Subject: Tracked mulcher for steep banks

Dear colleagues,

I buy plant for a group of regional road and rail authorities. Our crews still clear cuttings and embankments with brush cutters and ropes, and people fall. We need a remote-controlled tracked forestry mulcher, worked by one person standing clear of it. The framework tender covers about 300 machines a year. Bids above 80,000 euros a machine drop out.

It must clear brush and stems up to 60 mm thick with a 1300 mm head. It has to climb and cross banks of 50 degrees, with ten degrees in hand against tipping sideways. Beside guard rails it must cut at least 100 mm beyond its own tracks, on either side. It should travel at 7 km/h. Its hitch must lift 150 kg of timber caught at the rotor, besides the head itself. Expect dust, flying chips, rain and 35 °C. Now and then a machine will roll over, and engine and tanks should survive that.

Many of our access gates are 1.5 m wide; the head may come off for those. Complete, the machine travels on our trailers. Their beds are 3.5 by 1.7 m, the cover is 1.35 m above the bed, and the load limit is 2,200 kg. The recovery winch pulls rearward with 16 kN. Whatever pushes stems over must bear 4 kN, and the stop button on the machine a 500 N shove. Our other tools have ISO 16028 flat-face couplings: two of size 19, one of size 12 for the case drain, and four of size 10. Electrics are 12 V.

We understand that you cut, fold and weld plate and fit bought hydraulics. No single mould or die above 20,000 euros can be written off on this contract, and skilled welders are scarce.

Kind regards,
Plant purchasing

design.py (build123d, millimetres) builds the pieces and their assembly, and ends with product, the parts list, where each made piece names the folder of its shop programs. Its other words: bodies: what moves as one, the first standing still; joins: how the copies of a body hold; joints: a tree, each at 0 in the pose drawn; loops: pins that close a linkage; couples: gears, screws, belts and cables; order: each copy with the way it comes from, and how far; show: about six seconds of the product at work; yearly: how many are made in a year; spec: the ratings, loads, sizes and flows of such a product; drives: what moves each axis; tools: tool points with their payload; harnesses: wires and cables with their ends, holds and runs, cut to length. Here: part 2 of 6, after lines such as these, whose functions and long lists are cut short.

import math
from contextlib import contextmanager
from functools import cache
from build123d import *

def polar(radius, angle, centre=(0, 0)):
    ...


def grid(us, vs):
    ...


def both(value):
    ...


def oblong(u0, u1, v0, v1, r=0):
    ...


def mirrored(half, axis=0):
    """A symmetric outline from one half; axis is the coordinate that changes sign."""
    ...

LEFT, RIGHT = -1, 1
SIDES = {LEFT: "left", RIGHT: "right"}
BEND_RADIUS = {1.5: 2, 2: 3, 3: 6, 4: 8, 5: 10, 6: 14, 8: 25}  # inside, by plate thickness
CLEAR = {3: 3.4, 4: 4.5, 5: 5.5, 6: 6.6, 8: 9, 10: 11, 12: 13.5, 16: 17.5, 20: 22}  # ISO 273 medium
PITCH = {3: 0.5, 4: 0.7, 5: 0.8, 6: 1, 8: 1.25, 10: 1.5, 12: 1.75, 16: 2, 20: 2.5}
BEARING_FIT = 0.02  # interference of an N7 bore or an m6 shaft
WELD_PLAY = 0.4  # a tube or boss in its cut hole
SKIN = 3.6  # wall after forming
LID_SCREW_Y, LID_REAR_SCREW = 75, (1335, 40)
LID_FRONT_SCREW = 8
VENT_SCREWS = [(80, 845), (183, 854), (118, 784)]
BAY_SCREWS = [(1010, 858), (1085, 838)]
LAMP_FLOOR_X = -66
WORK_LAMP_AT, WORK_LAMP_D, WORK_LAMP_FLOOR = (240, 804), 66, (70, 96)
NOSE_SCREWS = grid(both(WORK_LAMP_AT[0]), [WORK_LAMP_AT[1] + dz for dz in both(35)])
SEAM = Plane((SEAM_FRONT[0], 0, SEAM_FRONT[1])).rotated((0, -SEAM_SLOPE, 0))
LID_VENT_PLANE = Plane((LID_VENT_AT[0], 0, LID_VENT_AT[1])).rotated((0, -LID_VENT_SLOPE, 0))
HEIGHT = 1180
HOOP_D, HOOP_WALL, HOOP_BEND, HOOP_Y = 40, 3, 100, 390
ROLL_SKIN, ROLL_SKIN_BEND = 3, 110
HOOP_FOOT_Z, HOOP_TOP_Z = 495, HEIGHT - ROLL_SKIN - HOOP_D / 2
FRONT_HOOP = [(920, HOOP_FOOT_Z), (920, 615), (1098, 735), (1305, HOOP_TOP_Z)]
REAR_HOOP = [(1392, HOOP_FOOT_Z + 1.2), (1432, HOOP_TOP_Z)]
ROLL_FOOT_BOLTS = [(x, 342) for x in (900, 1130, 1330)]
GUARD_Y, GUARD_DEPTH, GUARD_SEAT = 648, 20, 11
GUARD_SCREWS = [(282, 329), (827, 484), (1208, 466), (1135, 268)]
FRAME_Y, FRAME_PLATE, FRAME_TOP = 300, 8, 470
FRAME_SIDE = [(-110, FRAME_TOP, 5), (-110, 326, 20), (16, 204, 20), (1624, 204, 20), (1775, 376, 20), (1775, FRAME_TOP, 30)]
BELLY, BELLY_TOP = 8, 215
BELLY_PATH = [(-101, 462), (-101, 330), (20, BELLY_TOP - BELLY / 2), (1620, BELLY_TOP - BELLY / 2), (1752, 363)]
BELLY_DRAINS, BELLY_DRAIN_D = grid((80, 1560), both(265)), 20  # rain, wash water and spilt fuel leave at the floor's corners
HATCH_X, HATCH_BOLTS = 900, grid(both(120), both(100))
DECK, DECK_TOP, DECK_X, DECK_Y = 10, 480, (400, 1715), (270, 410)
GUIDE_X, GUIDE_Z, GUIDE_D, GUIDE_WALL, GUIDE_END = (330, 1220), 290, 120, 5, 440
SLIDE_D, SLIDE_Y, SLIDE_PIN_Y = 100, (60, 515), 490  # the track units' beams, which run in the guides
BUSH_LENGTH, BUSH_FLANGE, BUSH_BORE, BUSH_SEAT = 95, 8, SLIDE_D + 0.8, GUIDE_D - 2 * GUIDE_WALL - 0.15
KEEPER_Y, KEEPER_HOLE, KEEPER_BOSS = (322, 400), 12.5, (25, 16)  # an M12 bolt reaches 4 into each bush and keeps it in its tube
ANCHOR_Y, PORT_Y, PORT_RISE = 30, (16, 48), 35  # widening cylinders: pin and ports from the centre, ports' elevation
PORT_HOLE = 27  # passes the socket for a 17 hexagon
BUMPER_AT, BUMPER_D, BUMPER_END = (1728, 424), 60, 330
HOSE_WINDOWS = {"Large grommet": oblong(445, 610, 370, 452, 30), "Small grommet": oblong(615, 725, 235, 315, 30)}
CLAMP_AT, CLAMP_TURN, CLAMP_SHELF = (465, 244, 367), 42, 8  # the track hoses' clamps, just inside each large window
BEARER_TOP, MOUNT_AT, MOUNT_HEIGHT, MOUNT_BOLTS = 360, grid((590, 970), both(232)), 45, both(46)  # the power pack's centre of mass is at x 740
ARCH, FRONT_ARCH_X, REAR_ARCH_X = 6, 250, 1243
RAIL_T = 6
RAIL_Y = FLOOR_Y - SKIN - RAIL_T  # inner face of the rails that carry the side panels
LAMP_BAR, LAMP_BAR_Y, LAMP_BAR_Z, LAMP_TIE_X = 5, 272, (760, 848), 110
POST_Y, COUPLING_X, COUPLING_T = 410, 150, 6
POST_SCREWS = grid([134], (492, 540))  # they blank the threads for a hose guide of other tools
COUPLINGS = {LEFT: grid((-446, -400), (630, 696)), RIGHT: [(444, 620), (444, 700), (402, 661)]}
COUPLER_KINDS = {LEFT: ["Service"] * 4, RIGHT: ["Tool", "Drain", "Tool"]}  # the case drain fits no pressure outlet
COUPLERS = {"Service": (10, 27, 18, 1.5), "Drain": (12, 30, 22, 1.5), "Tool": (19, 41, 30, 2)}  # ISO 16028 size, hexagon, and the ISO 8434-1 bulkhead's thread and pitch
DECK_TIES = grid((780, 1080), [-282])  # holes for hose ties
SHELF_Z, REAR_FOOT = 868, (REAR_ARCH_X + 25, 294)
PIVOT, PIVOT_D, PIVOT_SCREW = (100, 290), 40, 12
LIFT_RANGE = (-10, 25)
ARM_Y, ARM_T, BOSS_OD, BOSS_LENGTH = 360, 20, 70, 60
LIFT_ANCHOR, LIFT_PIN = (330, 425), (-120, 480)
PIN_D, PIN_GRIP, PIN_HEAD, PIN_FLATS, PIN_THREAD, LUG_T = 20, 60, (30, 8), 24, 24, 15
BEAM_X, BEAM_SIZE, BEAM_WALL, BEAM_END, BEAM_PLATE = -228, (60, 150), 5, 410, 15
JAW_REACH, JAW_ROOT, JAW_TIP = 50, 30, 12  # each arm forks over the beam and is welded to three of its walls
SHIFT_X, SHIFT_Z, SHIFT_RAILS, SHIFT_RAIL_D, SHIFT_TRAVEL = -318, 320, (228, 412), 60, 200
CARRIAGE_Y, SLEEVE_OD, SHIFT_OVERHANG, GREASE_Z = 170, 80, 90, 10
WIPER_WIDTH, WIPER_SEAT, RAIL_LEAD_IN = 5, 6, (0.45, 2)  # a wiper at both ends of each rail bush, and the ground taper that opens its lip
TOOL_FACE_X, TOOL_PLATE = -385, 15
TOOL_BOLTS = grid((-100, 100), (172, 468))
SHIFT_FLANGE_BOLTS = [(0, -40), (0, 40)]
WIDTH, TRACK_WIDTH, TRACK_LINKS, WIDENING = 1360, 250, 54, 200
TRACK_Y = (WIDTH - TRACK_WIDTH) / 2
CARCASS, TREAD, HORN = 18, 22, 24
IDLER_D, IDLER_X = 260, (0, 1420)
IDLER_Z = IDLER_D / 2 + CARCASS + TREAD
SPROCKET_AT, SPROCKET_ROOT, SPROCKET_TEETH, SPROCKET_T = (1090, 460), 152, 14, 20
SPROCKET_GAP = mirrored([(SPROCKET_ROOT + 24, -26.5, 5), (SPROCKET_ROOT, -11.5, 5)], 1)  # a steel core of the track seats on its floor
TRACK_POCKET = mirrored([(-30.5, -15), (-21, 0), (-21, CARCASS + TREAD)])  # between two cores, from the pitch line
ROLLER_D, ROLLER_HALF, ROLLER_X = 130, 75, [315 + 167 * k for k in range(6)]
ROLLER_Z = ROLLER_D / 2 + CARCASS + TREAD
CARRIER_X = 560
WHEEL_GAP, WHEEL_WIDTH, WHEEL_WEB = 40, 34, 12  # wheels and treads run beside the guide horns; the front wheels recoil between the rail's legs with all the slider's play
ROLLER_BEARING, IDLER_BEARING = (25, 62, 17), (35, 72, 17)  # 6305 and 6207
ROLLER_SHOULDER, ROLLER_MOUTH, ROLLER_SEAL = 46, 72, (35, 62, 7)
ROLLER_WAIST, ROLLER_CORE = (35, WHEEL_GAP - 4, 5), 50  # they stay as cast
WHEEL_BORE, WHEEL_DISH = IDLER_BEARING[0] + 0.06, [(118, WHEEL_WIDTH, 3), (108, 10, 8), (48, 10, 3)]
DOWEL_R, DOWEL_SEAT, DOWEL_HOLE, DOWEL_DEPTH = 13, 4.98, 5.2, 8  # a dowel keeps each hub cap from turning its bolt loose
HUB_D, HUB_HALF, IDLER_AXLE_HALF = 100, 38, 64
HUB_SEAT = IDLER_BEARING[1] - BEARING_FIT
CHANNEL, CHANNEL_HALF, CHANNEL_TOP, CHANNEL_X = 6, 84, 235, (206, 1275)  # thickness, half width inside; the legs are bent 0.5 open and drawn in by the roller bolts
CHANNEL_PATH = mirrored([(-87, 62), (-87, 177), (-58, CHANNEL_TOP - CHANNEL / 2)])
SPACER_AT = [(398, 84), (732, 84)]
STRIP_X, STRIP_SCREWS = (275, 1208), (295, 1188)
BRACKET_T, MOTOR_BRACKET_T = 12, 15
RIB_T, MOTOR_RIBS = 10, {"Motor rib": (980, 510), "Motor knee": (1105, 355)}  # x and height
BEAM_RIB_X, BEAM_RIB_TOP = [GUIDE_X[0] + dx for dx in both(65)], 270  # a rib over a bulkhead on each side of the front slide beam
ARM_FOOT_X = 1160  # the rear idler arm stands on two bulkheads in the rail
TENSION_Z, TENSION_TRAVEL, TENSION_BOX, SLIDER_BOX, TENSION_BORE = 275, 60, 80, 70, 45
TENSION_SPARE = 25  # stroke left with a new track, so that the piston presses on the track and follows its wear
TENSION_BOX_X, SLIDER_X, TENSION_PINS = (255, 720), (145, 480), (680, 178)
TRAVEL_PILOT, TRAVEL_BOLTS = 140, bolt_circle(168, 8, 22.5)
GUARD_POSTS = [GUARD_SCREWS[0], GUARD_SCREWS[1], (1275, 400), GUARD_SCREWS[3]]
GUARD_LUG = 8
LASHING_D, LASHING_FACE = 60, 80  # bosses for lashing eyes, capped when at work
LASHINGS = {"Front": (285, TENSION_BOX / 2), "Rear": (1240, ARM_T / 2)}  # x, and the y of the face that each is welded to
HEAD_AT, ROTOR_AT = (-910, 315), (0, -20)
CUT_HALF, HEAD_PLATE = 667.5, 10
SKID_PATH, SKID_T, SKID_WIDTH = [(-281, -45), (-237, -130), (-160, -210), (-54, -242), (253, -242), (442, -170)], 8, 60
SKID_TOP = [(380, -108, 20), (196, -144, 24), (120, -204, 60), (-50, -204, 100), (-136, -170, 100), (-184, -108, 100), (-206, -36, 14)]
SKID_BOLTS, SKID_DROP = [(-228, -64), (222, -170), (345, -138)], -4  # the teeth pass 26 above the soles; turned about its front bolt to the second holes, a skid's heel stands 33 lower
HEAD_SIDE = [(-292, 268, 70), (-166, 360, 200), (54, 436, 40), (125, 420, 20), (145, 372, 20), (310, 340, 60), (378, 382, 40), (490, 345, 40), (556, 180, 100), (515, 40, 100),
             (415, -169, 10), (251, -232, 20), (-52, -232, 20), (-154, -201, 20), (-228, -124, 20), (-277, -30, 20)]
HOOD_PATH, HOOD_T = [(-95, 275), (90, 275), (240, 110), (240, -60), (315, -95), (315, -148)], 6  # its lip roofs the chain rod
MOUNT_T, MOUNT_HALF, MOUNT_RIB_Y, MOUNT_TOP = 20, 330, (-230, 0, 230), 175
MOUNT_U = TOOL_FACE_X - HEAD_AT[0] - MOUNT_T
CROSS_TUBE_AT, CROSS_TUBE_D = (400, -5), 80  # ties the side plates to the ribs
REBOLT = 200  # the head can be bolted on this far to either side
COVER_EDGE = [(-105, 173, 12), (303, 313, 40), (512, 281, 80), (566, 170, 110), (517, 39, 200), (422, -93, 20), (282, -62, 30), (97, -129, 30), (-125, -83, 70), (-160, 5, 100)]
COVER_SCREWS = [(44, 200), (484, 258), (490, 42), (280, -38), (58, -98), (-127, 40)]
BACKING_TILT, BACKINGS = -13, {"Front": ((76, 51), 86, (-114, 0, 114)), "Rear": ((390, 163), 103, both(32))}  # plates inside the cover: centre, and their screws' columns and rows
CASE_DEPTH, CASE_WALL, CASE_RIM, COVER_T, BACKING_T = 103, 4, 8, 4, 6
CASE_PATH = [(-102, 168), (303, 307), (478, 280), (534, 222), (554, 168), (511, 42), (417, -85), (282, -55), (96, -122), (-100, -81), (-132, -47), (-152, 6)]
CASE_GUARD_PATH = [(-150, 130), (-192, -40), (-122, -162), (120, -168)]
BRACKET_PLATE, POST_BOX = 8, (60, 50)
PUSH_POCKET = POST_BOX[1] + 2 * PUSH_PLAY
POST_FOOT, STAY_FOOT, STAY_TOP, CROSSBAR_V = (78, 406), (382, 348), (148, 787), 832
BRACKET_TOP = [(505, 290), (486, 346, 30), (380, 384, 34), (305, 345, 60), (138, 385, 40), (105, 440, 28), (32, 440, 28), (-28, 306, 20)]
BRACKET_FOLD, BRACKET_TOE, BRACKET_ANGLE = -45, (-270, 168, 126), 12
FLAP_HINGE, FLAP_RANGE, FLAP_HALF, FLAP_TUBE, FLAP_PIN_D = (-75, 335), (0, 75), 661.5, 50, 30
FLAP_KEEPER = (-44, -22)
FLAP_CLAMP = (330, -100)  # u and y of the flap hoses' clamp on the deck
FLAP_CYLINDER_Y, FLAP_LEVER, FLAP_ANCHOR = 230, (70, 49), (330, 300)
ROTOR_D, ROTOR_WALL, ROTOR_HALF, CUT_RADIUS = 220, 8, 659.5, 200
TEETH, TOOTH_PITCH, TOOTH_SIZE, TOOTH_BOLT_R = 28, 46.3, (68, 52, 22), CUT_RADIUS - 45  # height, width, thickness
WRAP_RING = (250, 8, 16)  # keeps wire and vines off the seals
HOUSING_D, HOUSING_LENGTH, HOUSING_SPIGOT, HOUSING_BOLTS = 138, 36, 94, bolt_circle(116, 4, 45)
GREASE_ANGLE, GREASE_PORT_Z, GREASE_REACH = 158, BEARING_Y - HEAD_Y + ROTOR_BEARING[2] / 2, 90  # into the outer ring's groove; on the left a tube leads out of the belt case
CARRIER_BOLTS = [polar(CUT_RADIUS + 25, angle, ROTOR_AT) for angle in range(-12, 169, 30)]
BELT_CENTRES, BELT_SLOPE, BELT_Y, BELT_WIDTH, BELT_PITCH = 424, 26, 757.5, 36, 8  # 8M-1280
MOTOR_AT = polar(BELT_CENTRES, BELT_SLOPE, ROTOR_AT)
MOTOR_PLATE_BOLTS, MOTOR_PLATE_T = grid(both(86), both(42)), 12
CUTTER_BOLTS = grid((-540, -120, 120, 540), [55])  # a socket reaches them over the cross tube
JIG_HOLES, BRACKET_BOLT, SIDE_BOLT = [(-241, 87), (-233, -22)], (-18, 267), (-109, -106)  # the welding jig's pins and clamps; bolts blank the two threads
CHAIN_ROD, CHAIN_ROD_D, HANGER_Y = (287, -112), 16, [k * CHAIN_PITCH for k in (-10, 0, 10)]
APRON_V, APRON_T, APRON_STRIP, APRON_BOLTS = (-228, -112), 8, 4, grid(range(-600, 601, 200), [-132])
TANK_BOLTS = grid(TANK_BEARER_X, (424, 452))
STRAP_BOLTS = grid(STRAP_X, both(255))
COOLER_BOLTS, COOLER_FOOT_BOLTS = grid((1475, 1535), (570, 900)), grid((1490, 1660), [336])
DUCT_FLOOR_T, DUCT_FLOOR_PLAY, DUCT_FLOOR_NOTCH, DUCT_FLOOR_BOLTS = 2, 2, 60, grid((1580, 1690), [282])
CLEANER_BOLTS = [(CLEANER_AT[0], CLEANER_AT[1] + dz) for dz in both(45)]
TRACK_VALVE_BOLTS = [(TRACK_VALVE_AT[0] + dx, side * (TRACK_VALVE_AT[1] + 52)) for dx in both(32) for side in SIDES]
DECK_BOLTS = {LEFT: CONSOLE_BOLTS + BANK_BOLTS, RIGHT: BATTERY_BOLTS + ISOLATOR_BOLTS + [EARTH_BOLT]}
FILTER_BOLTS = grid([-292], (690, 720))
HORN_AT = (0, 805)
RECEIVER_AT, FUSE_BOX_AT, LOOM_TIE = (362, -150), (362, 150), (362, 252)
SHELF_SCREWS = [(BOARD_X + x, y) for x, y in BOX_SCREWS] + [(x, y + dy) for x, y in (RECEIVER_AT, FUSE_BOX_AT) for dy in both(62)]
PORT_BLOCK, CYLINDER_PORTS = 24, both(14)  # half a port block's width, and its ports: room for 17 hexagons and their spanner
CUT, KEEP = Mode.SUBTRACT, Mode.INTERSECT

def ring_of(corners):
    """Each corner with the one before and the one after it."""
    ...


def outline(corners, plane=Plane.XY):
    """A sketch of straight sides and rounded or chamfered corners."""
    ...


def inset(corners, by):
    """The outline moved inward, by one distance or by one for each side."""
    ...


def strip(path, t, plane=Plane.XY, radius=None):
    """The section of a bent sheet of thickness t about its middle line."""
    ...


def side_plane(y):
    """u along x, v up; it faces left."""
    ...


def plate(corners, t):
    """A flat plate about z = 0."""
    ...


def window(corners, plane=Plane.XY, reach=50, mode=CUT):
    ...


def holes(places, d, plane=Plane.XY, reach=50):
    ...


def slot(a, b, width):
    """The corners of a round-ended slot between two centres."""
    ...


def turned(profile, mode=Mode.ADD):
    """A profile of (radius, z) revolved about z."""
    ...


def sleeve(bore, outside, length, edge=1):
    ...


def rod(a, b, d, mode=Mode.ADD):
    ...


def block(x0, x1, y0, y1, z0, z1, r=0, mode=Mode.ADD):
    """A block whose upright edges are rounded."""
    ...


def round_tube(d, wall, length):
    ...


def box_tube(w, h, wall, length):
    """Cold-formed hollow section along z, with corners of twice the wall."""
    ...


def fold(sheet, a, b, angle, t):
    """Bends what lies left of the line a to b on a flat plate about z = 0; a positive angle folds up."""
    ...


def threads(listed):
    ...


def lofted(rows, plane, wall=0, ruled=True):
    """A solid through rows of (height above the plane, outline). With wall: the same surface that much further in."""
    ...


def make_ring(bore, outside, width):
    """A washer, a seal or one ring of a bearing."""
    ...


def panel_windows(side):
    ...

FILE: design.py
def make_roll_bar_skin():
    y, top, r = HOOP_Y + (HOOP_D + ROLL_SKIN) / 2, HEIGHT - ROLL_SKIN / 2, ROLL_SKIN_BEND + ROLL_SKIN / 2
    (x0, z0), (x1, z1) = FRONT_HOOP[-2:]
    shoulder, back = x0 + (x1 - x0) * (top - r - z0) / (z1 - z0), REAR_HOOP[1][0]
    with BuildPart() as part:
        extrude(strip([(-y, HOOP_FOOT_Z), (-y, top), (y, top), (y, HOOP_FOOT_Z)], ROLL_SKIN, Plane.YZ, ROLL_SKIN_BEND), back)
        window([FRONT_HOOP[0], *((*c, HOOP_BEND) for c in FRONT_HOOP[1:3]), (shoulder, top - r), (shoulder, 1200), (back, 1200), (back, top - r), (REAR_HOOP[0][0], HOOP_FOOT_Z)], side_plane(0), 500, KEEP)
        block(0, x1, r - y, y - r, 1100, 1200, mode=CUT)
        for side in SIDES:  # over the shoulders the front edge follows the hoop
            turn = Plane((shoulder, side * (y - r), top - r), x_dir=(0, side, 0), z_dir=(1, 0, 0))
            rake = [outline(oblong(r - 5, r + 5, -80, (x1 - shoulder) * k / 6), Plane.XZ.rotated((0, 0, side * 15 * k))).outer_wire() for k in range(7)]
            add(turn * Solid.make_loft(rake), mode=CUT)
    return part.part


def make_roll_bar_foot():
    with BuildPart() as part:
        plate(oblong(875, 1425, 322, HOOP_Y + 26, 10), HOOP_FOOT_Z - DECK_TOP)
        holes(ROLL_FOOT_BOLTS, 12)
        holes([(hoop[0][0], HOOP_Y) for hoop in (FRONT_HOOP, REAR_HOOP)], 16)  # the hoops breathe while they are welded
    return part.part


# ======================================================================== Main frame
def make_frame_side():
    with BuildPart() as part:
        plate(FRAME_SIDE, FRAME_PLATE)
        holes(grid(GUIDE_X, [GUIDE_Z]), GUIDE_D + WELD_PLAY)
        holes([PIVOT], BOSS_OD + WELD_PLAY)
        holes([BUMPER_AT], BUMPER_D + WELD_PLAY)
        holes([LIFT_ANCHOR], 50)  # a socket reaches the lift pin's nut
        holes(TANK_BOLTS, CLEAR[8])
        holes([(FRONT_ARCH_X, FRAME_TOP - 22)], 8)
        for corners in HOSE_WINDOWS.values():
            window(corners)
    return part.part


def make_belly_plate():
    with BuildPart() as part:
        extrude(strip(BELLY_PATH, BELLY, Plane.XZ), FRAME_Y - FRAME_PLATE, both=True)
        window(oblong(HATCH_X - 100, HATCH_X + 100, *both(80), 30), reach=300)
        holes([(HATCH_X + x, y) for x, y in HATCH_BOLTS] + STRAP_BOLTS + TRACK_VALVE_BOLTS, 8, reach=300)
        holes(BELLY_DRAINS, BELLY_DRAIN_D, reach=300)
    return part.part


def make_sump_hatch():
    with BuildPart() as part:
        plate(oblong(*both(140), *both(120), 20), BELLY)
        holes(HATCH_BOLTS, CLEAR[8])
    return part.part


def port_way():
    x, z = polar(1, PORT_RISE)
    return Vector(x, 0, z)


def make_guide_tube():
    with BuildPart() as part:
        rod((0, -GUIDE_END, 0), (0, GUIDE_END, 0), GUIDE_D)
        rod((0, -GUIDE_END, 0), (0, GUIDE_END, 0), GUIDE_D - 2 * GUIDE_WALL, CUT)
        holes(grid(both(ANCHOR_Y), [0]), 16.5, Plane.YZ, 70)
        for y in both(PORT_Y[0]) + both(PORT_Y[1]):
            rod((0, y, 0), Vector(0, y, 0) + port_way() * 70, PORT_HOLE, CUT)
        for y in both(KEEPER_Y[0]) + both(KEEPER_Y[1]):
            rod((0, y, 0), Vector(0, y, 0) + keeper_way(GUIDE_X[0]) * 70, KEEPER_HOLE, CUT)
    return part.part


def keeper_way(x):
    """Down, and toward the middle of the machine."""
    u, z = polar(1, -45)
    return Vector(u if x == GUIDE_X[0] else -u, 0, z)


def make_keeper_boss():
    return make_ring(12, *KEEPER_BOSS)


def make_guide_bush():
    bore, seat, z = BUSH_BORE / 2, BUSH_SEAT / 2, KEEPER_Y[1] - GUIDE_END
    with BuildPart() as part:
        turned([(bore, -BUSH_LENGTH, -1), (seat, -BUSH_LENGTH, -1), (seat, 0), (GUIDE_D / 2 - 1, 0), (GUIDE_D / 2 - 1, BUSH_FLANGE, -1), (bore, BUSH_FLANGE, -1)])
        rod((0, 0, z), (GUIDE_D, 0, z), KEEPER_HOLE, CUT)
    return part.part


def make_guide_liner():
    z = KEEPER_Y[0] - GUIDE_END + 2 * BUSH_LENGTH
    with BuildPart() as part:
        turned(sleeve(BUSH_BORE, BUSH_SEAT, BUSH_LENGTH))
        rod((0, 0, z), (GUIDE_D, 0, z), KEEPER_HOLE, CUT)
    return part.part


def make_tank_stop():
    with BuildPart() as part:
        plate([(-120, 0), (120, 0), (120, 50, 10), (-120, 50, 10)], 6)
    return part.part


def make_bumper():
    with BuildPart() as part:
        round_tube(BUMPER_D, 6, 2 * BUMPER_END)
    return part.part


def make_bumper_cap():
    with BuildPart() as part:
        Cylinder(BUMPER_D / 2 - 2, 4)
        holes([(0, -18)], 6)
    return part.part


def make_tow_eye():
    with BuildPart() as part:
        plate([(-22, 0), (-10, -45), (60, -125, 30), (105, -70, 30), (22, 0)], 15)
        holes([(0, 0)], BUMPER_D)
        holes([(56, -74)], 32)
    return part.part


def deck(side):
    with BuildPart() as part:
        plate(oblong(*DECK_X, *(side * y for y in DECK_Y), 10), DECK)
        holes([(x, side * y) for x, y in ROLL_FOOT_BOLTS], CLEAR[12])
        holes([(x, side * y) for x, y in COOLER_FOOT_BOLTS + DUCT_FLOOR_BOLTS + [REAR_FOOT]] + DECK_BOLTS[side], 8)
        if side == LEFT:
            holes(DECK_TIES, 11)
    return part.part


def make_left_deck():
    return deck(LEFT)


def make_right_deck():
    return deck(RIGHT)


def make_engine_bearer():
    with BuildPart() as part:
        plate([(-65, 0), (65, 0), (65, 105, 15), (-65, 105, 15)], 12)
        holes(grid(MOUNT_BOLTS, [FRAME_Y - FRAME_PLATE + MOUNT_AT[0][1]]), 10)
    return part.part


def make_gusset():
    with BuildPart() as part:
        plate([(0, 0, -10), (90, 0), (90, -10), (12, -55), (0, -55)], 8)
    return part.part


def make_clamp_shelf():
    """From the clamps' bolt; y points to the frame's side."""
    wall = FRAME_Y - FRAME_PLATE - CLAMP_AT[1]
    with BuildPart() as part:
        plate(mirrored([(36, wall), (36, -36, 20)]), CLAMP_SHELF)
        holes([(0, 0)], 8)
    return part.part


def make_pivot_boss():
    with BuildPart() as part:
        turned(sleeve(PIVOT_D + 0.3, BOSS_OD, 75))
        rod((0, 0, PIVOT_SCREW), (0, 40, PIVOT_SCREW), 10, CUT)
    return part.part


def lid_seats():
    """The places of the two bars under the lid's screws."""
    under = Pos(0, 0, -SKIN - 3)
    return Location(SEAM) * Location(LID_VENT_PLANE) * Pos(LID_FRONT_SCREW, 0, 0) * under, Location(SEAM) * Pos(LID_REAR_SCREW[0], 0, LID_REAR_SCREW[1]) * under


def make_front_arch():
    with BuildPart() as part:
        plate(mirrored([(0, 1072), (190, 1060, 60), (RAIL_Y, 940, 20), (RAIL_Y, 560), (FRAME_Y + 10, 530), (FRAME_Y + 10, FRAME_TOP), (262, FRAME_TOP), (268, 915, 40), (170, 1012, 40)]), ARCH)
        holes(FILTER_BOLTS, CLEAR[8])
    return part.part


def make_rear_arch():
    with BuildPart() as part:
        plate(mirrored([(0, 1114), (200, 1110, 60), (RAIL_Y, 1040, 20), (RAIL_Y, DECK_TOP), (225, DECK_TOP), (225, 990, 40), (160, 1050, 40)]), ARCH)
        holes(CLEANER_BOLTS, CLEAR[8])
    return part.part


def make_arch_foot():
    with BuildPart() as part:
        plate(oblong(*both(22), *both(22), 3), 6)
        holes([(0, 0)], CLEAR[8])
    return part.part


def lid_bar(seat, arch_x):
    """A bar under two of the lid's screws, with a tongue that reaches back to its arch."""
    reach = (arch_x - ARCH / 2 - spot(seat, 0, 0, -3).X) / heading(seat, 1, 0, 0).X
    with BuildPart() as part:
        plate(mirrored([(-14, LID_SCREW_Y + 14, 6), (12, LID_SCREW_Y + 14, 6), (12, 25), (round(reach, 1), 25)], 1), 6)
        holes(grid([0], both(LID_SCREW_Y)), 6)
    return part.part


def make_front_lid_bar():
    return lid_bar(lid_seats()[0], FRONT_ARCH_X)


def make_rear_lid_bar():
    return lid_bar(lid_seats()[1], REAR_ARCH_X)


def make_hood_rail():
    end = REAR_ARCH_X + 12
    with BuildPart() as part:
        plate([(36, 880, 8), (36, 850, 8), (116, 742, 12), (236, 848, 30), (960, 848, 30), (1075, 820, 30), (end, 820, 5), (end, 880, 5),
               (1145, 880, 10), (1112, 851, 12), (1022, 866, 8), (1012, 892, 5)], RAIL_T)
        window(panel_windows(LEFT)[0])
        holes(VENT_SCREWS + BAY_SCREWS, 6)
    return part.part


def make_lamp_bar():
    x, y, (low, high) = LAMP_FLOOR_X + SKIN + LAMP_BAR / 2, LAMP_BAR_Y, LAMP_BAR_Z
    with BuildPart() as part:
        extrude(strip([(FRONT_ARCH_X - ARCH / 2, -y), (x, -y), (x, y), (FRONT_ARCH_X - ARCH / 2, y)], LAMP_BAR, Plane.XY.offset(low)), high - low)
        holes([(LAMP_TIE_X, high - 10)], 8, side_plane(y), 5)
        holes(mirrored([WORK_LAMP_AT]), CLEAR[16], Plane.YZ.offset(x), 5)
        holes(NOSE_SCREWS, 5, Plane.YZ.offset(x), 5)
        holes([HORN_AT], CLEAR[8], Plane.YZ.offset(x), 5)
    return part.part


def make_coupling_post():
    x, z = GUIDE_X[0], GUIDE_Z
    with BuildPart() as part:
        plate([(x, z + 40), (COUPLING_X, 420, 40), (COUPLING_X, 606), (104, 606, 8), (104, 385, 60), (x, z - 50)], 12)
        holes([(x, z)], GUIDE_D)
        holes(POST_SCREWS, 6)
    return part.part


def coupling_plate(side):
    x = COUPLING_X + COUPLING_T / 2
    with BuildPart() as part:
        extrude(strip([(x, side * 376), (x, side * 486), (x + 44, side * 486)], COUPLING_T, Plane.XY.offset(566)), 160)
        for at, kind in zip(COUPLINGS[side], COUPLER_KINDS[side]):
            holes([at], COUPLERS[kind][2] + 1, Plane.YZ.offset(COUPLING_X), 10)
    return part.part


def make_left_coupling_plate():
    return coupling_plate(LEFT)


def make_right_coupling_plate():
    return coupling_plate(RIGHT)


def make_shelf():
    with BuildPart() as part:
        plate(mirrored([(315, RAIL_Y), (410, RAIL_Y), (410, 90, 20), (660, 70, 10)], 1), RAIL_T)
        holes(SHELF_SCREWS, 6)
        holes([(LOOM_TIE[0], LOOM_TIE[1] + dy) for dy in both(8)], 8)
    return part.part


# ======================================================================== Hitch
def make_lift_lug():
    x, z = LIFT_ANCHOR
    with BuildPart() as part:
        plate([(x - 58, GUIDE_Z), (x + 58, GUIDE_Z), (x + 27, z + 30, 26), (x - 27, z + 30, 26)], LUG_T)
        holes([(x, GUIDE_Z)], GUIDE_D)
        holes([LIFT_ANCHOR], PIN_D)
    return part.part


def make_cylinder_pin():
    r, (head, height), end = PIN_D / 2 - 0.1, PIN_HEAD, 1 - PIN_GRIP - PIN_THREAD
    with BuildPart() as part:
        turned([(0, height), (head / 2, height, -1), (head / 2, 0), (r, 0), (r, 4 - PIN_GRIP, -0.5), (8, 4 - PIN_GRIP), (8, end, -1.5), (0, end)])
        for side in SIDES:
            block(-20, 20, side * PIN_FLATS / 2, side * 20, 0, height, mode=CUT)
    return part.part

def make_lift_arm():
    (x, z), back, half = PIVOT, BEAM_X + BEAM_SIZE[0] / 2, BEAM_SIZE[1] / 2 + WELD_PLAY
    jaws = [(back + u, SHIFT_Z + v, r) for u, v, r in mirrored([(20, half + JAW_ROOT, 20), (-JAW_REACH, half + JAW_TIP, 5)], 1)]
    with BuildPart() as part:
        plate([(x + 55, z - 56, 50), (x + 55, z + 46, 50), (-62, 385, 40), (-92, 510, 26), (-152, 510, 26), *jaws], ARM_T)
        window(oblong(back - 2 * JAW_REACH, back, SHIFT_Z - half, SHIFT_Z + half, 2 * BEAM_WALL))
        holes([PIVOT], BOSS_OD + WELD_PLAY)
        holes([LIFT_PIN], PIN_D)
    return part.part


def greased_sleeve(bore, outside, passage, edge=1):
    with BuildPart() as part:
        turned(sleeve(bore, outside, BOSS_LENGTH, edge))
        rod((0, 0, GREASE_Z), (0, outside, GREASE_Z), passage, CUT)
    return part.part


def make_arm_boss():
    return greased_sleeve(PIVOT_D + 8, BOSS_OD, 6)


def plain_bush(shaft):
    """Pressing closes its bore by 0.09; the rest of the play takes up the welded bosses' misalignment."""
    return greased_sleeve(shaft + 0.4, shaft + 8.09, 4, 0.5)


def make_arm_bush():
    return plain_bush(PIVOT_D)


def make_rail_bush():
    return plain_bush(SHIFT_RAIL_D)


def tapped_ends(length, d, depth, ends=(-1, 1)):
    """Tapped holes in the ends of a bar that lies along z, about z = 0."""
    for end in ends:
        rod((0, 0, end * length / 2), (0, 0, end * (length / 2 - depth)), d, CUT)
        rod((0, 0, end * length / 2), (0, 0, end * (length / 2 - depth - 3 * PITCH[d])), d - PITCH[d], CUT)


def tapped_bar(d, length, thread, depth, ends=(-1, 1)):
    with BuildPart() as part:
        Cylinder(d / 2, length)
        tapped_ends(length, thread, depth, ends)
    return part.part


def make_pivot_shaft():
    return tapped_bar(PIVOT_D, 2 * ARM_Y + BOSS_LENGTH + 2, 12, 26)


def make_shift_rail():
    half = BEAM_END + BEAM_PLATE
    with BuildPart() as part:
        turned(mirrored([(0, half), (SHIFT_RAIL_D / 2 - RAIL_LEAD_IN[0], half), (SHIFT_RAIL_D / 2, half - RAIL_LEAD_IN[1])], 1))
        tapped_ends(2 * half, 12, 26)
    return part.part


def make_end_cap():
    with BuildPart() as part:
        Cylinder(35, 8)
        holes([(0, 0)], CLEAR[12])
    return part.part


def make_lift_beam():
    with BuildPart() as part:
        box_tube(*BEAM_SIZE, BEAM_WALL, 2 * BEAM_END)
    return part.part


def make_beam_end_plate():
    low, high = SHIFT_RAILS
    with BuildPart() as part:
        plate([(SHIFT_X - 47, low - 64, 44), (BEAM_X + 37, low + 9, 10), (BEAM_X + 37, high - 9, 10), (SHIFT_X - 47, high + 64, 44)], BEAM_PLATE)
        holes(grid([SHIFT_X], SHIFT_RAILS), SHIFT_RAIL_D + 0.3)
        holes([(SHIFT_X, SHIFT_Z)], 51)
        holes([(SHIFT_X + u, SHIFT_Z + v) for u, v in SHIFT_FLANGE_BOLTS], 12)
        holes([(BEAM_X, SHIFT_Z)], 16)  # vents the beam
    return part.part


def make_tool_plate():
    with BuildPart() as part:
        plate(oblong(*both(210), 150, 490, 20), TOOL_PLATE)
        window(oblong(*both(110), 230, 410, 30))
        holes(TOOL_BOLTS, CLEAR[16])
    return part.part


def carriage_lug(bore):
    face, (low, high) = TOOL_FACE_X + TOOL_PLATE, SHIFT_RAILS
    with BuildPart() as part:
        plate([(face, low - 52), (SHIFT_X + 52, low - 52, 50), (SHIFT_X + 52, high + 52, 50), (face, high + 52)], LUG_T)
        holes(grid([SHIFT_X], SHIFT_RAILS), SLEEVE_OD + WELD_PLAY)
        holes([(SHIFT_X, SHIFT_Z)], bore)
    return part.part


def make_rod_lug():
    return carriage_lug(CLEAR[16])


def make_barrel_lug():
    return carriage_lug(60)


def rail_sleeve(stock=0):
    """It stands beyond its bush by a wiper's seat at each end; stock lies in the bore until the carriage is welded."""
    r, low, high = SHIFT_RAIL_D / 2 + 4 - stock, -WIPER_SEAT, BOSS_LENGTH + WIPER_SEAT
    with BuildPart() as part:
        turned([(r, low, -1 - stock), (SLEEVE_OD / 2, low, -1), (SLEEVE_OD / 2, high, -1), (r, high, -1 - stock)])
        rod((0, 0, GREASE_Z), (0, SLEEVE_OD, GREASE_Z), 6, CUT)
    return part.part


def make_rail_sleeve():
    return rail_sleeve()


def make_wiper():
    return make_ring(SHIFT_RAIL_D, SHIFT_RAIL_D + 8, WIPER_WIDTH)


# ======================================================================== Hydraulic cylinders, along z from the base pin, which lies along y
def barrel(bore, rod_d, start, stroke):
    """The tube, with room for a piston 25 long and its stroke."""
    end = start + 25 + stroke
    rod((0, 0, start - 30), (0, 0, end + 30), bore + 10)
    rod((0, 0, start), (0, 0, end), bore, CUT)
    rod((0, 0, end), (0, 0, end + 30), rod_d + 0.1, CUT)


def piston(bore, rod_d, start, end):
    rod((0, 0, start), (0, 0, start + 25), bore - 0.1)
    rod((0, 0, start), (0, 0, end), rod_d)


def eye(z, d, width, pin):
    rod((0, -width / 2, z), (0, width / 2, z), d)
    holes([(0, z)], pin, Plane.XZ)


def clevis(z, depth):
    extrude(outline([(-20, z - depth - 16), (20, z - depth - 16), (20, z + 20, 19), (-20, z + 20, 19)], Plane.XZ), PIN_GRIP / 2, both=True)
    block(-30, 30, *both(ARM_T / 2 + 0.5), z - depth, z + 30, mode=CUT)
    holes([(0, z)], PIN_D, Plane.XZ)


def swung(point, about, angle):
    return polar(math.dist(point, about), math.degrees(math.atan2(point[1] - about[1], point[0] - about[0])) + angle, about)


def lift_lengths():
    """Pin to pin: as drawn, closed and open."""
    return [math.dist(LIFT_ANCHOR, swung(LIFT_PIN, PIVOT, -angle)) for angle in (0, *LIFT_RANGE[::-1])]


def pinned_barrel(bore, rod_d, lengths):
    with BuildPart() as part:
        block(-16, 16, *both(14.5), 0, 45)
        eye(0, 42, 29, PIN_D)
        block(0, bore / 2 + 34, *both(PORT_BLOCK), 60, 110, 3)  # both ports
        barrel(bore, rod_d, 70, round(lengths[2] - lengths[1]) + 2)
    return part.part


def pinned_rod(bore, rod_d, lengths, depth):
    with BuildPart() as part:
        piston(bore, rod_d, 71 + round(lengths[0] - lengths[1]), lengths[0] - depth - 10)
        clevis(lengths[0], depth)
    return part.part


def make_lift_barrel():
    return pinned_barrel(50, 25, lift_lengths())


def make_lift_rod():
    return pinned_rod(50, 25, lift_lengths(), 52)


def make_shift_barrel():
    """From the face of its flange."""
    with BuildPart() as part:
        block(-28, 28, -52, 52, -12, 0, 12)
        block(*both(PORT_BLOCK), 0, 45, -SHIFT_OVERHANG - 25, -SHIFT_OVERHANG, 3)
        barrel(40, 25, -SHIFT_OVERHANG, 2 * SHIFT_TRAVEL)
        holes(SHIFT_FLANGE_BOLTS, CLEAR[12], reach=13)
    return part.part


def shift_reach():
    return BEAM_END + BEAM_PLATE + CARRIAGE_Y - LUG_T / 2


def make_shift_rod():
    with BuildPart() as part:
        piston(40, 25, SHIFT_TRAVEL - SHIFT_OVERHANG, shift_reach())
        threads(PIECES["Shift rod"]["threads"])
    return part.part


# ======================================================================== Track units
def band_turns(wheels):
    """For wheels (x, z, radius) in anticlockwise order: the angle of the outward normal of the run that leaves each."""
    return [math.degrees(math.atan2(b[1] - a[1], b[0] - a[0]) - math.acos((a[2] - b[2]) / math.dist(a[:2], b[:2]))) for _, a, b in ring_of(wheels)]


def band(wheels, beyond):
    """The closed line that wraps the wheels, so far beyond their rims."""
    turns, edges = band_turns(wheels), []
    for k, (_, a, b) in enumerate(ring_of(wheels)):
        wrap = (turns[k] - turns[k - 1]) % 360
        edges.append(Edge.make_three_point_arc(*(polar(a[2] + beyond, turns[k] - wrap * f, a) for f in (1, 0.5, 0))))
        edges.append(Edge.make_line(polar(a[2] + beyond, turns[k], a), polar(b[2] + beyond, turns[k], b)))
    return Wire(edges)


def track_wheels():
    return [(x, IDLER_Z, IDLER_D / 2) for x in IDLER_X] + [(*SPROCKET_AT, SPROCKET_ROOT)]


def carrier_at():
    """The carrier roller just touches the upper run."""
    nx, nz = polar(1, band_turns(track_wheels())[2])
    return CARRIER_X, IDLER_Z + ((IDLER_D - ROLLER_D) / 2 - CARRIER_X * nx) / nz


def make_rubber_track():
    inner, pitch_line, half = band(track_wheels(), 0), band(track_wheels(), CARCASS / 2), TRACK_WIDTH / 2
    lug = lambda side: [(-8, -8 * side), (30, -8 * side), (20, 55 * side), (20, half * side), (-20, half * side), (-20, 55 * side)]
    lugs = {side: lofted([(CARCASS / 2 - 4, lug(side)), (CARCASS / 2 + TREAD, inset(lug(side), 7))], Plane.XY) for side in SIDES}
    horns = [lofted([(4 - CARCASS / 2, oblong(-17, 17, side * 14, side * 36)), (-CARCASS / 2 - HORN, oblong(-8, 8, side * 18, side * 30))], Plane.XY) for side in SIDES]
    pocket_between = Solid.extrude(outline(TRACK_POCKET, side_plane(-SPROCKET_T / 2 - 2)), (0, SPROCKET_T + 4, 0))
    seated = pitch_line.param_at_point(polar(SPROCKET_ROOT + CARCASS / 2, 3 * 360 / SPROCKET_TEETH, SPROCKET_AT))

    def link(k):
        """Counted from the core that lies in the sprocket's top gap."""
        share = (seated + k / TRACK_LINKS) % 1
        at, along = pitch_line.position_at(share), pitch_line.tangent_at(share)
        return Plane(at, x_dir=along, z_dir=along.cross(Vector(0, 0, 1)))
    with BuildPart() as part:
        extrude(Face(band(track_wheels(), CARCASS), [inner]), half, both=True)
        add([link(k + 0.25 + side / 4) * lugs[side] for k in range(TRACK_LINKS) for side in SIDES] + [link(k) * horn for k in range(TRACK_LINKS) for horn in horns])
        add([link(k + 0.5) * pocket_between for k in range(TRACK_LINKS)], mode=CUT)
        block(IDLER_X[0] - IDLER_D, IDLER_X[1] + IDLER_D, -TREAD, 0, *both(half), mode=CUT)  # the ground presses the lugs flat under the idlers
    return part.part


def make_sprocket():
    with BuildPart() as part:
        plate([(*swung((u, v), (0, 0), k * 360 / SPROCKET_TEETH), r) for k in range(SPROCKET_TEETH) for u, v, r in SPROCKET_GAP], SPROCKET_T)
        holes([(0, 0)], TRAVEL_PILOT + 0.4)
        holes(TRAVEL_BOLTS, CLEAR[10])
    return part.part


def make_travel_motor():
    """From its mounting face, z outward."""
    with BuildPart() as part:
        turned([(0, -47), (TRAVEL_PILOT / 2, -47, -4), (TRAVEL_PILOT / 2, 0), (97, 0), (97, 18, -2), (72, 18), (72, 55), (45, 55), (45, 130), (0, 130)])
        threads(PIECES["Travel motor"]["threads"])
    return part.part


def make_travel_hub():
    face = CHANNEL_HALF + CHANNEL - SPROCKET_T / 2
    with BuildPart() as part:
        turned([(0, 130.1), (45.05, 130.1), (45.05, 55.1), (74, 55.1), (74, face - 18), (97, face - 18, -2), (97, face), (TRAVEL_PILOT / 2, face), (TRAVEL_PILOT / 2, 152, -4), (0, 152)])
        threads(PIECES["Travel hub"]["threads"])
    return part.part


def shoulder_plane(side):
    """The outer face of the rail's sloping shoulder, u along x."""
    (y0, z0), (y1, z1) = CHANNEL_PATH[1:3]
    return Plane((0, -side * (y0 + y1) / 2, (z0 + z1) / 2), x_dir=(1, 0, 0), z_dir=(0, side * (z1 - z0), y1 - y0)).offset(CHANNEL / 2)


def make_track_rail():
    (front, rear), (y, foot) = CHANNEL_X, CHANNEL_PATH[0]
    with BuildPart() as part:
        extrude(strip(CHANNEL_PATH, CHANNEL, Plane.YZ.offset(front)), rear - front)
        for side in SIDES:  # the legs run on beside the idlers
            window([(85, foot, 6), (1324, foot, 6), (1286, 140, 20), (rear, 160), (150, 160, 10)], side_plane(side * y), CHANNEL / 2, Mode.ADD)
            holes(grid(STRIP_SCREWS, [0]), 6, shoulder_plane(side), 10)
        holes(grid(ROLLER_X, [ROLLER_Z]), CLEAR[12], Plane.XZ, 100)
        holes(SPACER_AT, CLEAR[10], Plane.XZ, 100)
    return part.part


def make_rail_strip():
    with BuildPart() as part:
        plate(oblong(*STRIP_X, *both(31), 5), 3)
        holes(grid(STRIP_SCREWS, [0]), CLEAR[6])
    return part.part


def make_rail_spacer():
    return tapped_bar(22, 2 * CHANNEL_HALF, 10, 22)


def make_slide_beam():
    """From its pin, z outward."""
    with BuildPart() as part:
        with Locations((0, 0, sum(SLIDE_Y) / 2 - SLIDE_PIN_Y)):
            round_tube(SLIDE_D, 8, SLIDE_Y[1] - SLIDE_Y[0])
        holes([(0, 0)], 16.5, Plane.YZ, 60)
    return part.part


def make_beam_bracket():
    x = GUIDE_X[0]
    with BuildPart() as part:
        plate([(x - 105, 128, 10), (x + 125, 128, 10), (x + 70, 362, 40), (x - 66, 358, 20)], BRACKET_T)
        holes([(x, GUIDE_Z)], SLIDE_D + WELD_PLAY)
    return part.part


def make_motor_bracket():
    with BuildPart() as part:
        plate([(920, 128, 10), (1272, 128, 10), (1298, 280, 60), (1298, 415, 30), (1135, 590, 90), (806, 496, 14), (812, 460, 14), (950, 420, 60)], MOTOR_BRACKET_T)
        holes([(GUIDE_X[1], GUIDE_Z)], SLIDE_D + WELD_PLAY)
        holes([SPROCKET_AT], TRAVEL_PILOT + 0.4)
        holes([(SPROCKET_AT[0] + u, SPROCKET_AT[1] + v) for u, v in TRAVEL_BOLTS], CLEAR[10])
    return part.part


def rail_section(by):
    """The rail's outline, so far inside its middle line."""
    middle = [(y, z, BEND_RADIUS[CHANNEL] + CHANNEL / 2 if z > CHANNEL_PATH[0][1] else 0) for y, z in CHANNEL_PATH]
    return inset(middle, by)


def motor_rib(name):
    """Props the motor bracket on the rail's shoulder and roof, clear of the sprocket."""
    wall, edge, top = -CHANNEL_HALF - CHANNEL, -SPROCKET_T / 2 - 8, MOTOR_RIBS[name][1]
    with BuildPart() as part:
        plate([(wall, 200), (edge, 200), (edge, CHANNEL_TOP + 45, 20), (wall + 16, top, 5), (wall, top)], RIB_T)
        window(rail_section(-CHANNEL / 2))
        holes([(SLIDE_PIN_Y - TRACK_Y, GUIDE_Z)], 26)  # the rear widening cylinder's pin and its key go in here
    return part.part


def make_motor_rib():
    return motor_rib("Motor rib")


def make_motor_knee():
    return motor_rib("Motor knee")


def make_beam_rib():
    """Ties the beam bracket to the rail's shoulder and the tension box, below the socket for the widening pin's nut."""
    half = TENSION_BOX / 2
    with BuildPart() as part:
        plate(oblong(-CHANNEL_HALF - CHANNEL, -half, 200, BEAM_RIB_TOP), RIB_T)
        window(rail_section(-CHANNEL / 2))
        holes([(-half, CHANNEL_TOP)], 16)  # clears the box's weld
    return part.part


def bulkhead(low):
    with BuildPart() as part:
        plate(rail_section(CHANNEL / 2), RIB_T)
        window(oblong(*both(100), 0, low))
    return part.part


def make_rail_bulkhead():
    return bulkhead(ROLLER_Z + ROLLER_D / 2 + 12)


def make_rail_end():
    return bulkhead(ROLLER_Z + 15)


def guard_post_length():
    return round(GUARD_Y + GUARD_SEAT - SKIN - TRACK_Y + CHANNEL_HALF + CHANNEL, 1)


def make_guard_post():
    return tapped_bar(18, guard_post_length(), 8, 18, [1])


def make_lug_post():
    with BuildPart() as part:
        Cylinder(9, guard_post_length() - GUARD_LUG)
    return part.part


def make_guard_lug():
    with BuildPart() as part:
        plate(slot(GUARD_POSTS[2], GUARD_SCREWS[2], 30), GUARD_LUG)
        holes([GUARD_SCREWS[2]], 8)
    return part.part


def lashing_boss(name):
    """From its outer face."""
    with BuildPart() as part:
        rod((0, 0, 0), (0, 0, LASHINGS[name][1] - LASHING_FACE), LASHING_D)
        holes([(0, 0)], 12, reach=26)
        holes([(0, 0)], 12 - PITCH[12], reach=26 + 3 * PITCH[12])
    return part.part


def make_front_lashing_boss():
    return lashing_boss("Front")


def make_rear_lashing_boss():
    return lashing_boss("Rear")


def pinned_box(size, wall, span, pin):
    with BuildPart() as part:
        extrude(outline(oblong(*both(size / 2), *both(size / 2), 2 * wall), Plane.YZ.offset(span[0])), span[1] - span[0])
        window(oblong(*both(size / 2 - wall), *both(size / 2 - wall), wall), Plane.YZ, span[1])
        holes([(pin, 0)], 16.5, Plane.XZ)
    return part.part


def make_tension_box():
    return pinned_box(TENSION_BOX, 4, TENSION_BOX_X, TENSION_PINS[0])


def make_tension_slider():
    return pinned_box(SLIDER_BOX, 5, SLIDER_X, TENSION_PINS[1])


def make_scraper():
    with BuildPart() as part:
        plate(oblong(*both(80), 192, 316, 10), 10)
    return part.part


def make_front_idler_arm():
    back = SLIDER_X[0] - 10
    with BuildPart() as part:
        extrude(Face(band([(IDLER_X[0], IDLER_Z, 70), (back - 2, 200, 2), (back - 2, 304, 2)], 0)), 10, both=True)
        holes([(IDLER_X[0], IDLER_Z)], HUB_D + WELD_PLAY)
    return part.part


def make_rear_idler_arm():
    x, end = IDLER_X[1], CHANNEL_X[1]
    with BuildPart() as part:
        plate([(ARM_FOOT_X, CHANNEL_TOP), (end, CHANNEL_TOP), (end, 150), (x - 18, IDLER_Z - 70, 66), (x + 70, IDLER_Z - 70, 66), (x + 70, IDLER_Z + 46, 66), (1290, 305, 60), (ARM_FOOT_X, 262, 10)], 20)
        holes([(x, IDLER_Z)], HUB_D + WELD_PLAY)
        holes([(end, CHANNEL_TOP)], 12)  # clears the rail's corner
    return part.part


def idler_hub(stock=0):
    """Stock lies in both bearing seats and on their shoulders until the hub is welded into its arm."""
    seat, inner = HUB_SEAT / 2 - stock, HUB_HALF - IDLER_BEARING[2] + stock
    with BuildPart() as part:
        turned(mirrored([(HUB_D / 2, HUB_HALF, -1), (seat, HUB_HALF, -0.5 - stock), (seat, inner), (HUB_SEAT / 2 - 4, inner)], 1))
    return part.part


def make_idler_hub():
    return idler_hub()


def axle(bearing, bar, inner, half, thread, depth):
    r = (bearing[0] + BEARING_FIT / 2) / 2  # k5
    with BuildPart() as part:
        turned(mirrored([(0, half), (r, half, -1), (r, inner), (bar / 2, inner, -0.5)], 1))
        tapped_ends(2 * half, thread, depth)
    return part.part


def make_idler_axle():
    with BuildPart() as part:
        add(axle(IDLER_BEARING, 40, HUB_HALF - IDLER_BEARING[2], IDLER_AXLE_HALF, 16, 28))
        for way in both(1):
            holes([(DOWEL_R, 0)], DOWEL_SEAT, Plane.XY.offset(way * IDLER_AXLE_HALF), DOWEL_DEPTH)
            with Locations(Plane((DOWEL_R, 0, way * (IDLER_AXLE_HALF - DOWEL_DEPTH)), z_dir=(0, 0, -way))):
                Cone(DOWEL_SEAT / 2, 0, 0.3 * DOWEL_SEAT, align=(Align.CENTER, Align.CENTER, Align.MIN), mode=CUT)
    return part.part


def make_roller_axle():
    return axle(ROLLER_BEARING, 32, ROLLER_SHOULDER, CHANNEL_HALF, 12, 28)


def make_idler_wheel():
    r, bore = IDLER_D / 2, WHEEL_BORE / 2
    with BuildPart() as part:
        turned([(bore, HUB_HALF - WHEEL_GAP, -0.5), (21, HUB_HALF - WHEEL_GAP), (23, 0), (r, 0, -2), (r, WHEEL_WIDTH, -2), *WHEEL_DISH, (46, WHEEL_WEB), (bore, WHEEL_WEB, -0.5)])
    return part.part


def make_hub_cap():
    bore, deep = IDLER_BEARING[0] / 2 + 0.25, IDLER_AXLE_HALF - WHEEL_GAP - WHEEL_WEB + 1
    with BuildPart() as part:
        turned([(bore, 0, -0.5), (44, 0, -0.5), (44, 36, -5), (20, 36, -1), (20, 24), (CLEAR[16] / 2, 24), (CLEAR[16] / 2, deep), (bore, deep)])
        holes([(DOWEL_R, 0)], DOWEL_HOLE)
    return part.part


def make_hub_plug():
    with BuildPart() as part:
        turned([(0, 0), (18, 0), (18, -9), (19.5, -9), (20.3, -7), (20.3, 0), (32, 0), (32, 2.5, 2), (0, 2.5)])
    return part.part


def make_track_roller():
    r, seat = ROLLER_D / 2, (ROLLER_BEARING[1] - BEARING_FIT) / 2
    with BuildPart() as part:
        turned(mirrored([ROLLER_WAIST, (r, WHEEL_GAP), (r, ROLLER_HALF, -2), (r - 10, ROLLER_HALF), (r - 15, ROLLER_MOUTH), (seat, ROLLER_MOUTH, -0.5), (seat, ROLLER_SHOULDER), (ROLLER_CORE / 2, ROLLER_SHOULDER)], 1))
    return part.part


def make_dust_cap():
    """The mud seal runs on its sleeve, and its disc keeps stones off the seal."""
    bore, r, start = ROLLER_BEARING[0] / 2 + 0.1, ROLLER_SEAL[0] / 2, ROLLER_SHOULDER + ROLLER_BEARING[2]
    disc, length = ROLLER_MOUTH + 1 - start, CHANNEL_HALF - start
    with BuildPart() as part:
        turned([(bore, 0, -0.3), (r, 0, -1), (r, disc), (34, disc), (34, disc + 3, -1), (r, disc + 3), (r, length, -0.5), (bore, length, -0.3)])
    return part.part


def make_roller_seal():
    return make_ring(*ROLLER_SEAL)


def make_carrier_bracket():
    y, foot, z = CHANNEL_HALF + 3, TENSION_Z + TENSION_BOX / 2 + 3, carrier_at()[1]
    with BuildPart() as part:
        extrude(strip(mirrored([(-y, z + 30), (-y, foot)]), 6, Plane.YZ), 30, both=True)
        window([(-30, 0), (30, 0), (30, z + 30, 28), (-30, z + 30, 28)], Plane.XZ, 100, KEEP)
        holes([(0, z)], CLEAR[12], Plane.XZ, 100)
    return part.part


def make_roller_inner_ring():
    return make_ring(ROLLER_BEARING[0], 37, ROLLER_BEARING[2])


def make_roller_outer_ring():
    return make_ring(37.1, *ROLLER_BEARING[1:])


def make_idler_inner_ring():
    return make_ring(IDLER_BEARING[0], 47, IDLER_BEARING[2])


def make_idler_outer_ring():
    return make_ring(47.1, *IDLER_BEARING[1:])


def make_widening_barrel():
    """Its pin lies along y; the base has a pair of ports on each shoulder, and the spare pair is plugged."""
    with BuildPart() as part:
        rod((0, 0, -26), (0, 0, 28), 84)
        barrel(40, 22, 50, WIDENING)
        eye(0, 30, 105.7, 16.2)
        holes([(0, 0)], 16.2, Plane.XZ, 60)
    return part.part


def make_widening_rod():
    with BuildPart() as part:
        piston(40, 22, 50, SLIDE_PIN_Y - ANCHOR_Y)
        eye(SLIDE_PIN_Y - ANCHOR_Y, 30, 78.3, 16.2)
    return part.part


def make_tension_barrel():
    with BuildPart() as part:
        rod((0, 0, -32), (0, 0, 150), TENSION_BORE + 10)
        barrel(TENSION_BORE, 25, 150, TENSION_TRAVEL + TENSION_SPARE)
        eye(0, 30, 71.8, 16.2)
    return part.part


def make_tension_rod():
    length = TENSION_PINS[0] - TENSION_PINS[1]
    with BuildPart() as part:
        piston(TENSION_BORE, 25, 150 + TENSION_TRAVEL, length)
        eye(length, 30, 59.8, 16.2)
    return part.part


# ======================================================================== Mulching head
def motor_plane():
    """On the side plate: the motor's centre, with u along the belt."""
    return Plane((*MOTOR_AT, 0)).rotated((0, 0, BELT_SLOPE))


def bearing_seat():
    holes([ROTOR_AT], HOUSING_SPIGOT + 0.3)
    holes(HOUSING_BOLTS, 10, Plane((*ROTOR_AT, 0)))


def grease_hole(a, b, d):
    """Where the left bearing's grease tube points through the wall that runs from a to b."""
    start, axis, along, way = Vector(*a), Vector(*ROTOR_AT), (Vector(*b) - Vector(*a)).normalized(), Vector(*polar(1, GREASE_ANGLE))
    at = axis + way * ((start - axis).cross(along).Z / way.cross(along).Z)
    holes([(0, 0)], d, Plane((at.X, at.Y, GREASE_PORT_Z), z_dir=(along.Y, -along.X, 0)), 5)


def head_side(side):
    with BuildPart() as part:
        plate(HEAD_SIDE, HEAD_PLATE)
        holes([POST_FOOT, STAY_FOOT], CLEAR[20])
        holes([FLAP_HINGE], FLAP_PIN_D + 0.3)
        holes([CHAIN_ROD, *JIG_HOLES], CLEAR[8])
        holes([(FLAP_HINGE[0] + FLAP_KEEPER[0], FLAP_HINGE[1] + FLAP_KEEPER[1])], 10)
        holes(SKID_BOLTS + [swung(at, SKID_BOLTS[0], SKID_DROP) for at in SKID_BOLTS[1:]], 12)
        if side == LEFT:
            bearing_seat()
            window(oblong(*both(68), *both(94), 50), motor_plane())
            holes(MOTOR_PLATE_BOLTS, 10, motor_plane())
            holes([SIDE_BOLT], 10)
        else:  # the rotor goes in through an arch in this side
            holes([ROTOR_AT], 2 * CUT_RADIUS + 8)
            window(oblong(*both(140), -300, ROTOR_AT[1]))
            holes(CARRIER_BOLTS, 10)
    return part.part


def make_left_head_side():
    return head_side(LEFT)


def make_right_head_side():
    return head_side(RIGHT)


def make_bearing_carrier():
    """It closes the arch down to the skid."""
    crown = [(*polar(CUT_RADIUS + 52, angle, ROTOR_AT), 20) for angle in (-22, 18, 48, 78, 108, 138, 160, 178)]
    with BuildPart() as part:
        plate(crown + [(u + 2, v + 3, r) for u, v, r in [(-205, -30, 10), *SKID_TOP[-2:1:-1]]], HEAD_PLATE)
        bearing_seat()
        holes(CARRIER_BOLTS, CLEAR[10])
    return part.part


def make_wrap_ring():
    with BuildPart() as part:
        round_tube(*WRAP_RING)
    return part.part


def make_rotor_hood():
    with BuildPart() as part:
        extrude(strip(HOOD_PATH, HOOD_T, Plane.XZ), CUT_HALF, both=True)
        holes(CUTTER_BOLTS, CLEAR[16], Plane.YZ, 300)
        holes(APRON_BOLTS, 8, Plane.YZ.offset(HOOD_PATH[-1][0]), HOOD_T)
    return part.part


def make_counter_cutter():
    half = TEETH * TOOTH_PITCH / 2
    with BuildPart() as part:
        plate([(half, 80, 5), (-half, 80, 5)] + [(-half + TOOTH_PITCH * k, ROTOR_AT[1] + 10 - 35 * (k % 2), 3) for k in range(TEETH + 1)], 20)
        holes(CUTTER_BOLTS, 16)
    return part.part


def make_mount_plate():
    with BuildPart() as part:
        plate(oblong(*both(MOUNT_HALF), -165, MOUNT_TOP, 8), MOUNT_T)
        holes(sorted({(y + shift, z - HEAD_AT[1]) for y, z in TOOL_BOLTS for shift in (-REBOLT, 0, REBOLT)}), 16)
        for side in SIDES:
            window(oblong(side * 35, side * 195, -90, 100, 30))
    return part.part


def hood_back(v):
    """u of the hood's sloping outer face at a height."""
    (u0, v0), (u1, v1) = HOOD_PATH[1:3]
    return u1 + (v - v1) * (u0 - u1) / (v0 - v1) + HOOD_T / 2 * math.hypot(1, (u0 - u1) / (v0 - v1))


def make_mount_rib():
    u, v = HOOD_PATH[2][0] + HOOD_T / 2, HOOD_PATH[2][1]
    with BuildPart() as part:
        plate([(u, HOOD_PATH[3][1] + 16), (u + 16, HOOD_PATH[3][1] - 3), (340, -100, 30), (380, -100, 30), (MOUNT_U, -150), (MOUNT_U, MOUNT_TOP), (hood_back(MOUNT_TOP), MOUNT_TOP), (u, v + 1.2)], 8)
        window(oblong(275, 335, -45, 125, 28))
        holes([CROSS_TUBE_AT], CROSS_TUBE_D + WELD_PLAY)
    return part.part


def make_cross_tube():
    with BuildPart() as part:
        round_tube(CROSS_TUBE_D, 6, 2 * CUT_HALF)
    return part.part


def make_mount_deck():
    with BuildPart() as part:
        plate(oblong(math.ceil(hood_back(MOUNT_TOP) * 10) / 10, MOUNT_U + 8, *both(MOUNT_HALF - 10), 3), HOOD_T)
        holes([FLAP_CLAMP], 8)
    return part.part


def make_flap_lug():
    (u, v), foot = FLAP_ANCHOR, MOUNT_TOP + HOOD_T
    with BuildPart() as part:
        plate([(u - 110, foot), (u + 110, foot), (u + 22, v + 26, 22), (u - 22, v + 26, 22)], LUG_T)
        holes([FLAP_ANCHOR], PIN_D)
    return part.part

def case_wall(first, last):
    """Part of the belt case's wall, from the middle of one side of the cover to the middle of another."""
    corners = CASE_PATH * 2
    middle = lambda k, f: tuple(p + (q - p) * f for p, q in zip(corners[k], corners[k + 1]))
    with BuildPart() as part:
        extrude(strip([middle(first, 0.503), *corners[first + 1:last + 1], middle(last, 0.497)], CASE_WALL), CASE_DEPTH)
        if last == len(CASE_PATH):
            grease_hole(CASE_PATH[-1], CASE_PATH[0], 13)
    return part.part


def make_rear_case_wall():
    return case_wall(0, 7)


def make_front_case_wall():
    return case_wall(7, 12)


def make_case_rim():
    with BuildPart() as part:
        plate(COVER_EDGE, CASE_RIM)
        window([(u, v, max(r, 10)) for u, v, r in inset(COVER_EDGE, 15)])
        with Locations(*COVER_SCREWS):
            Cylinder(12, CASE_RIM)
        holes(COVER_SCREWS, 8)
    return part.part


def backing_plane(name):
    return Plane((*BACKINGS[name][0], 0)).rotated((0, 0, BACKING_TILT))


def backing_screws(name):
    _, half, rows = BACKINGS[name]
    return [at for at in grid((-half, 0, half), rows) if any(at)]


def backing_plate(name):
    _, half, rows = BACKINGS[name]
    with BuildPart() as part:
        plate(oblong(*both(half + 9), *both(rows[-1] + 9), 9), BACKING_T)
        holes(backing_screws(name), 6)
    return part.part


def make_front_backing_plate():
    return backing_plate("Front")


def make_rear_backing_plate():
    return backing_plate("Rear")


def make_belt_cover():
    with BuildPart() as part:
        plate(COVER_EDGE, COVER_T)
        holes(COVER_SCREWS, CLEAR[8])
        for name in BACKINGS:
            holes(backing_screws(name), CLEAR[6], backing_plane(name))
    return part.part


def make_case_guard():
    with BuildPart() as part:
        extrude(strip(CASE_GUARD_PATH, 6, radius=60), 50)
        grease_hole(*CASE_GUARD_PATH[:2], 22)  # for the grease gun
    return part.part


def push_bracket(side):
    """The outer cheek of the push frame's feet; its nose folds in to the side plate."""
    toe, high, low = BRACKET_TOE
    with BuildPart() as part:
        plate(BRACKET_TOP + [(toe, high), (toe, low), (-105, 174) if side == LEFT else (-120, 208), (303, 314)], BRACKET_PLATE)
        holes([POST_FOOT, STAY_FOOT], CLEAR[20])
        holes([(462, 326)], 22)  # lifting eye
        holes([BRACKET_BOLT], 8)
        fold(part.part, (BRACKET_FOLD, 0), (BRACKET_FOLD, 1), side * BRACKET_ANGLE, BRACKET_PLATE)
    return part.part


def make_left_push_bracket():
    return push_bracket(LEFT)


def make_right_push_bracket():
    return push_bracket(RIGHT)


def make_bracket_cap():
    with BuildPart() as part:
        plate([(0, 0), (225, 0), (225, PUSH_POCKET - 42.2), (0, PUSH_POCKET - 0.6)], 5)
    return part.part


def make_bracket_web():
    with BuildPart() as part:
        plate(oblong(0, 110, 0, PUSH_POCKET), 8)
    return part.part


def make_skid_sole():
    with BuildPart() as part:
        extrude(strip(SKID_PATH, SKID_T, radius=120), SKID_WIDTH / 2, both=True)
    return part.part
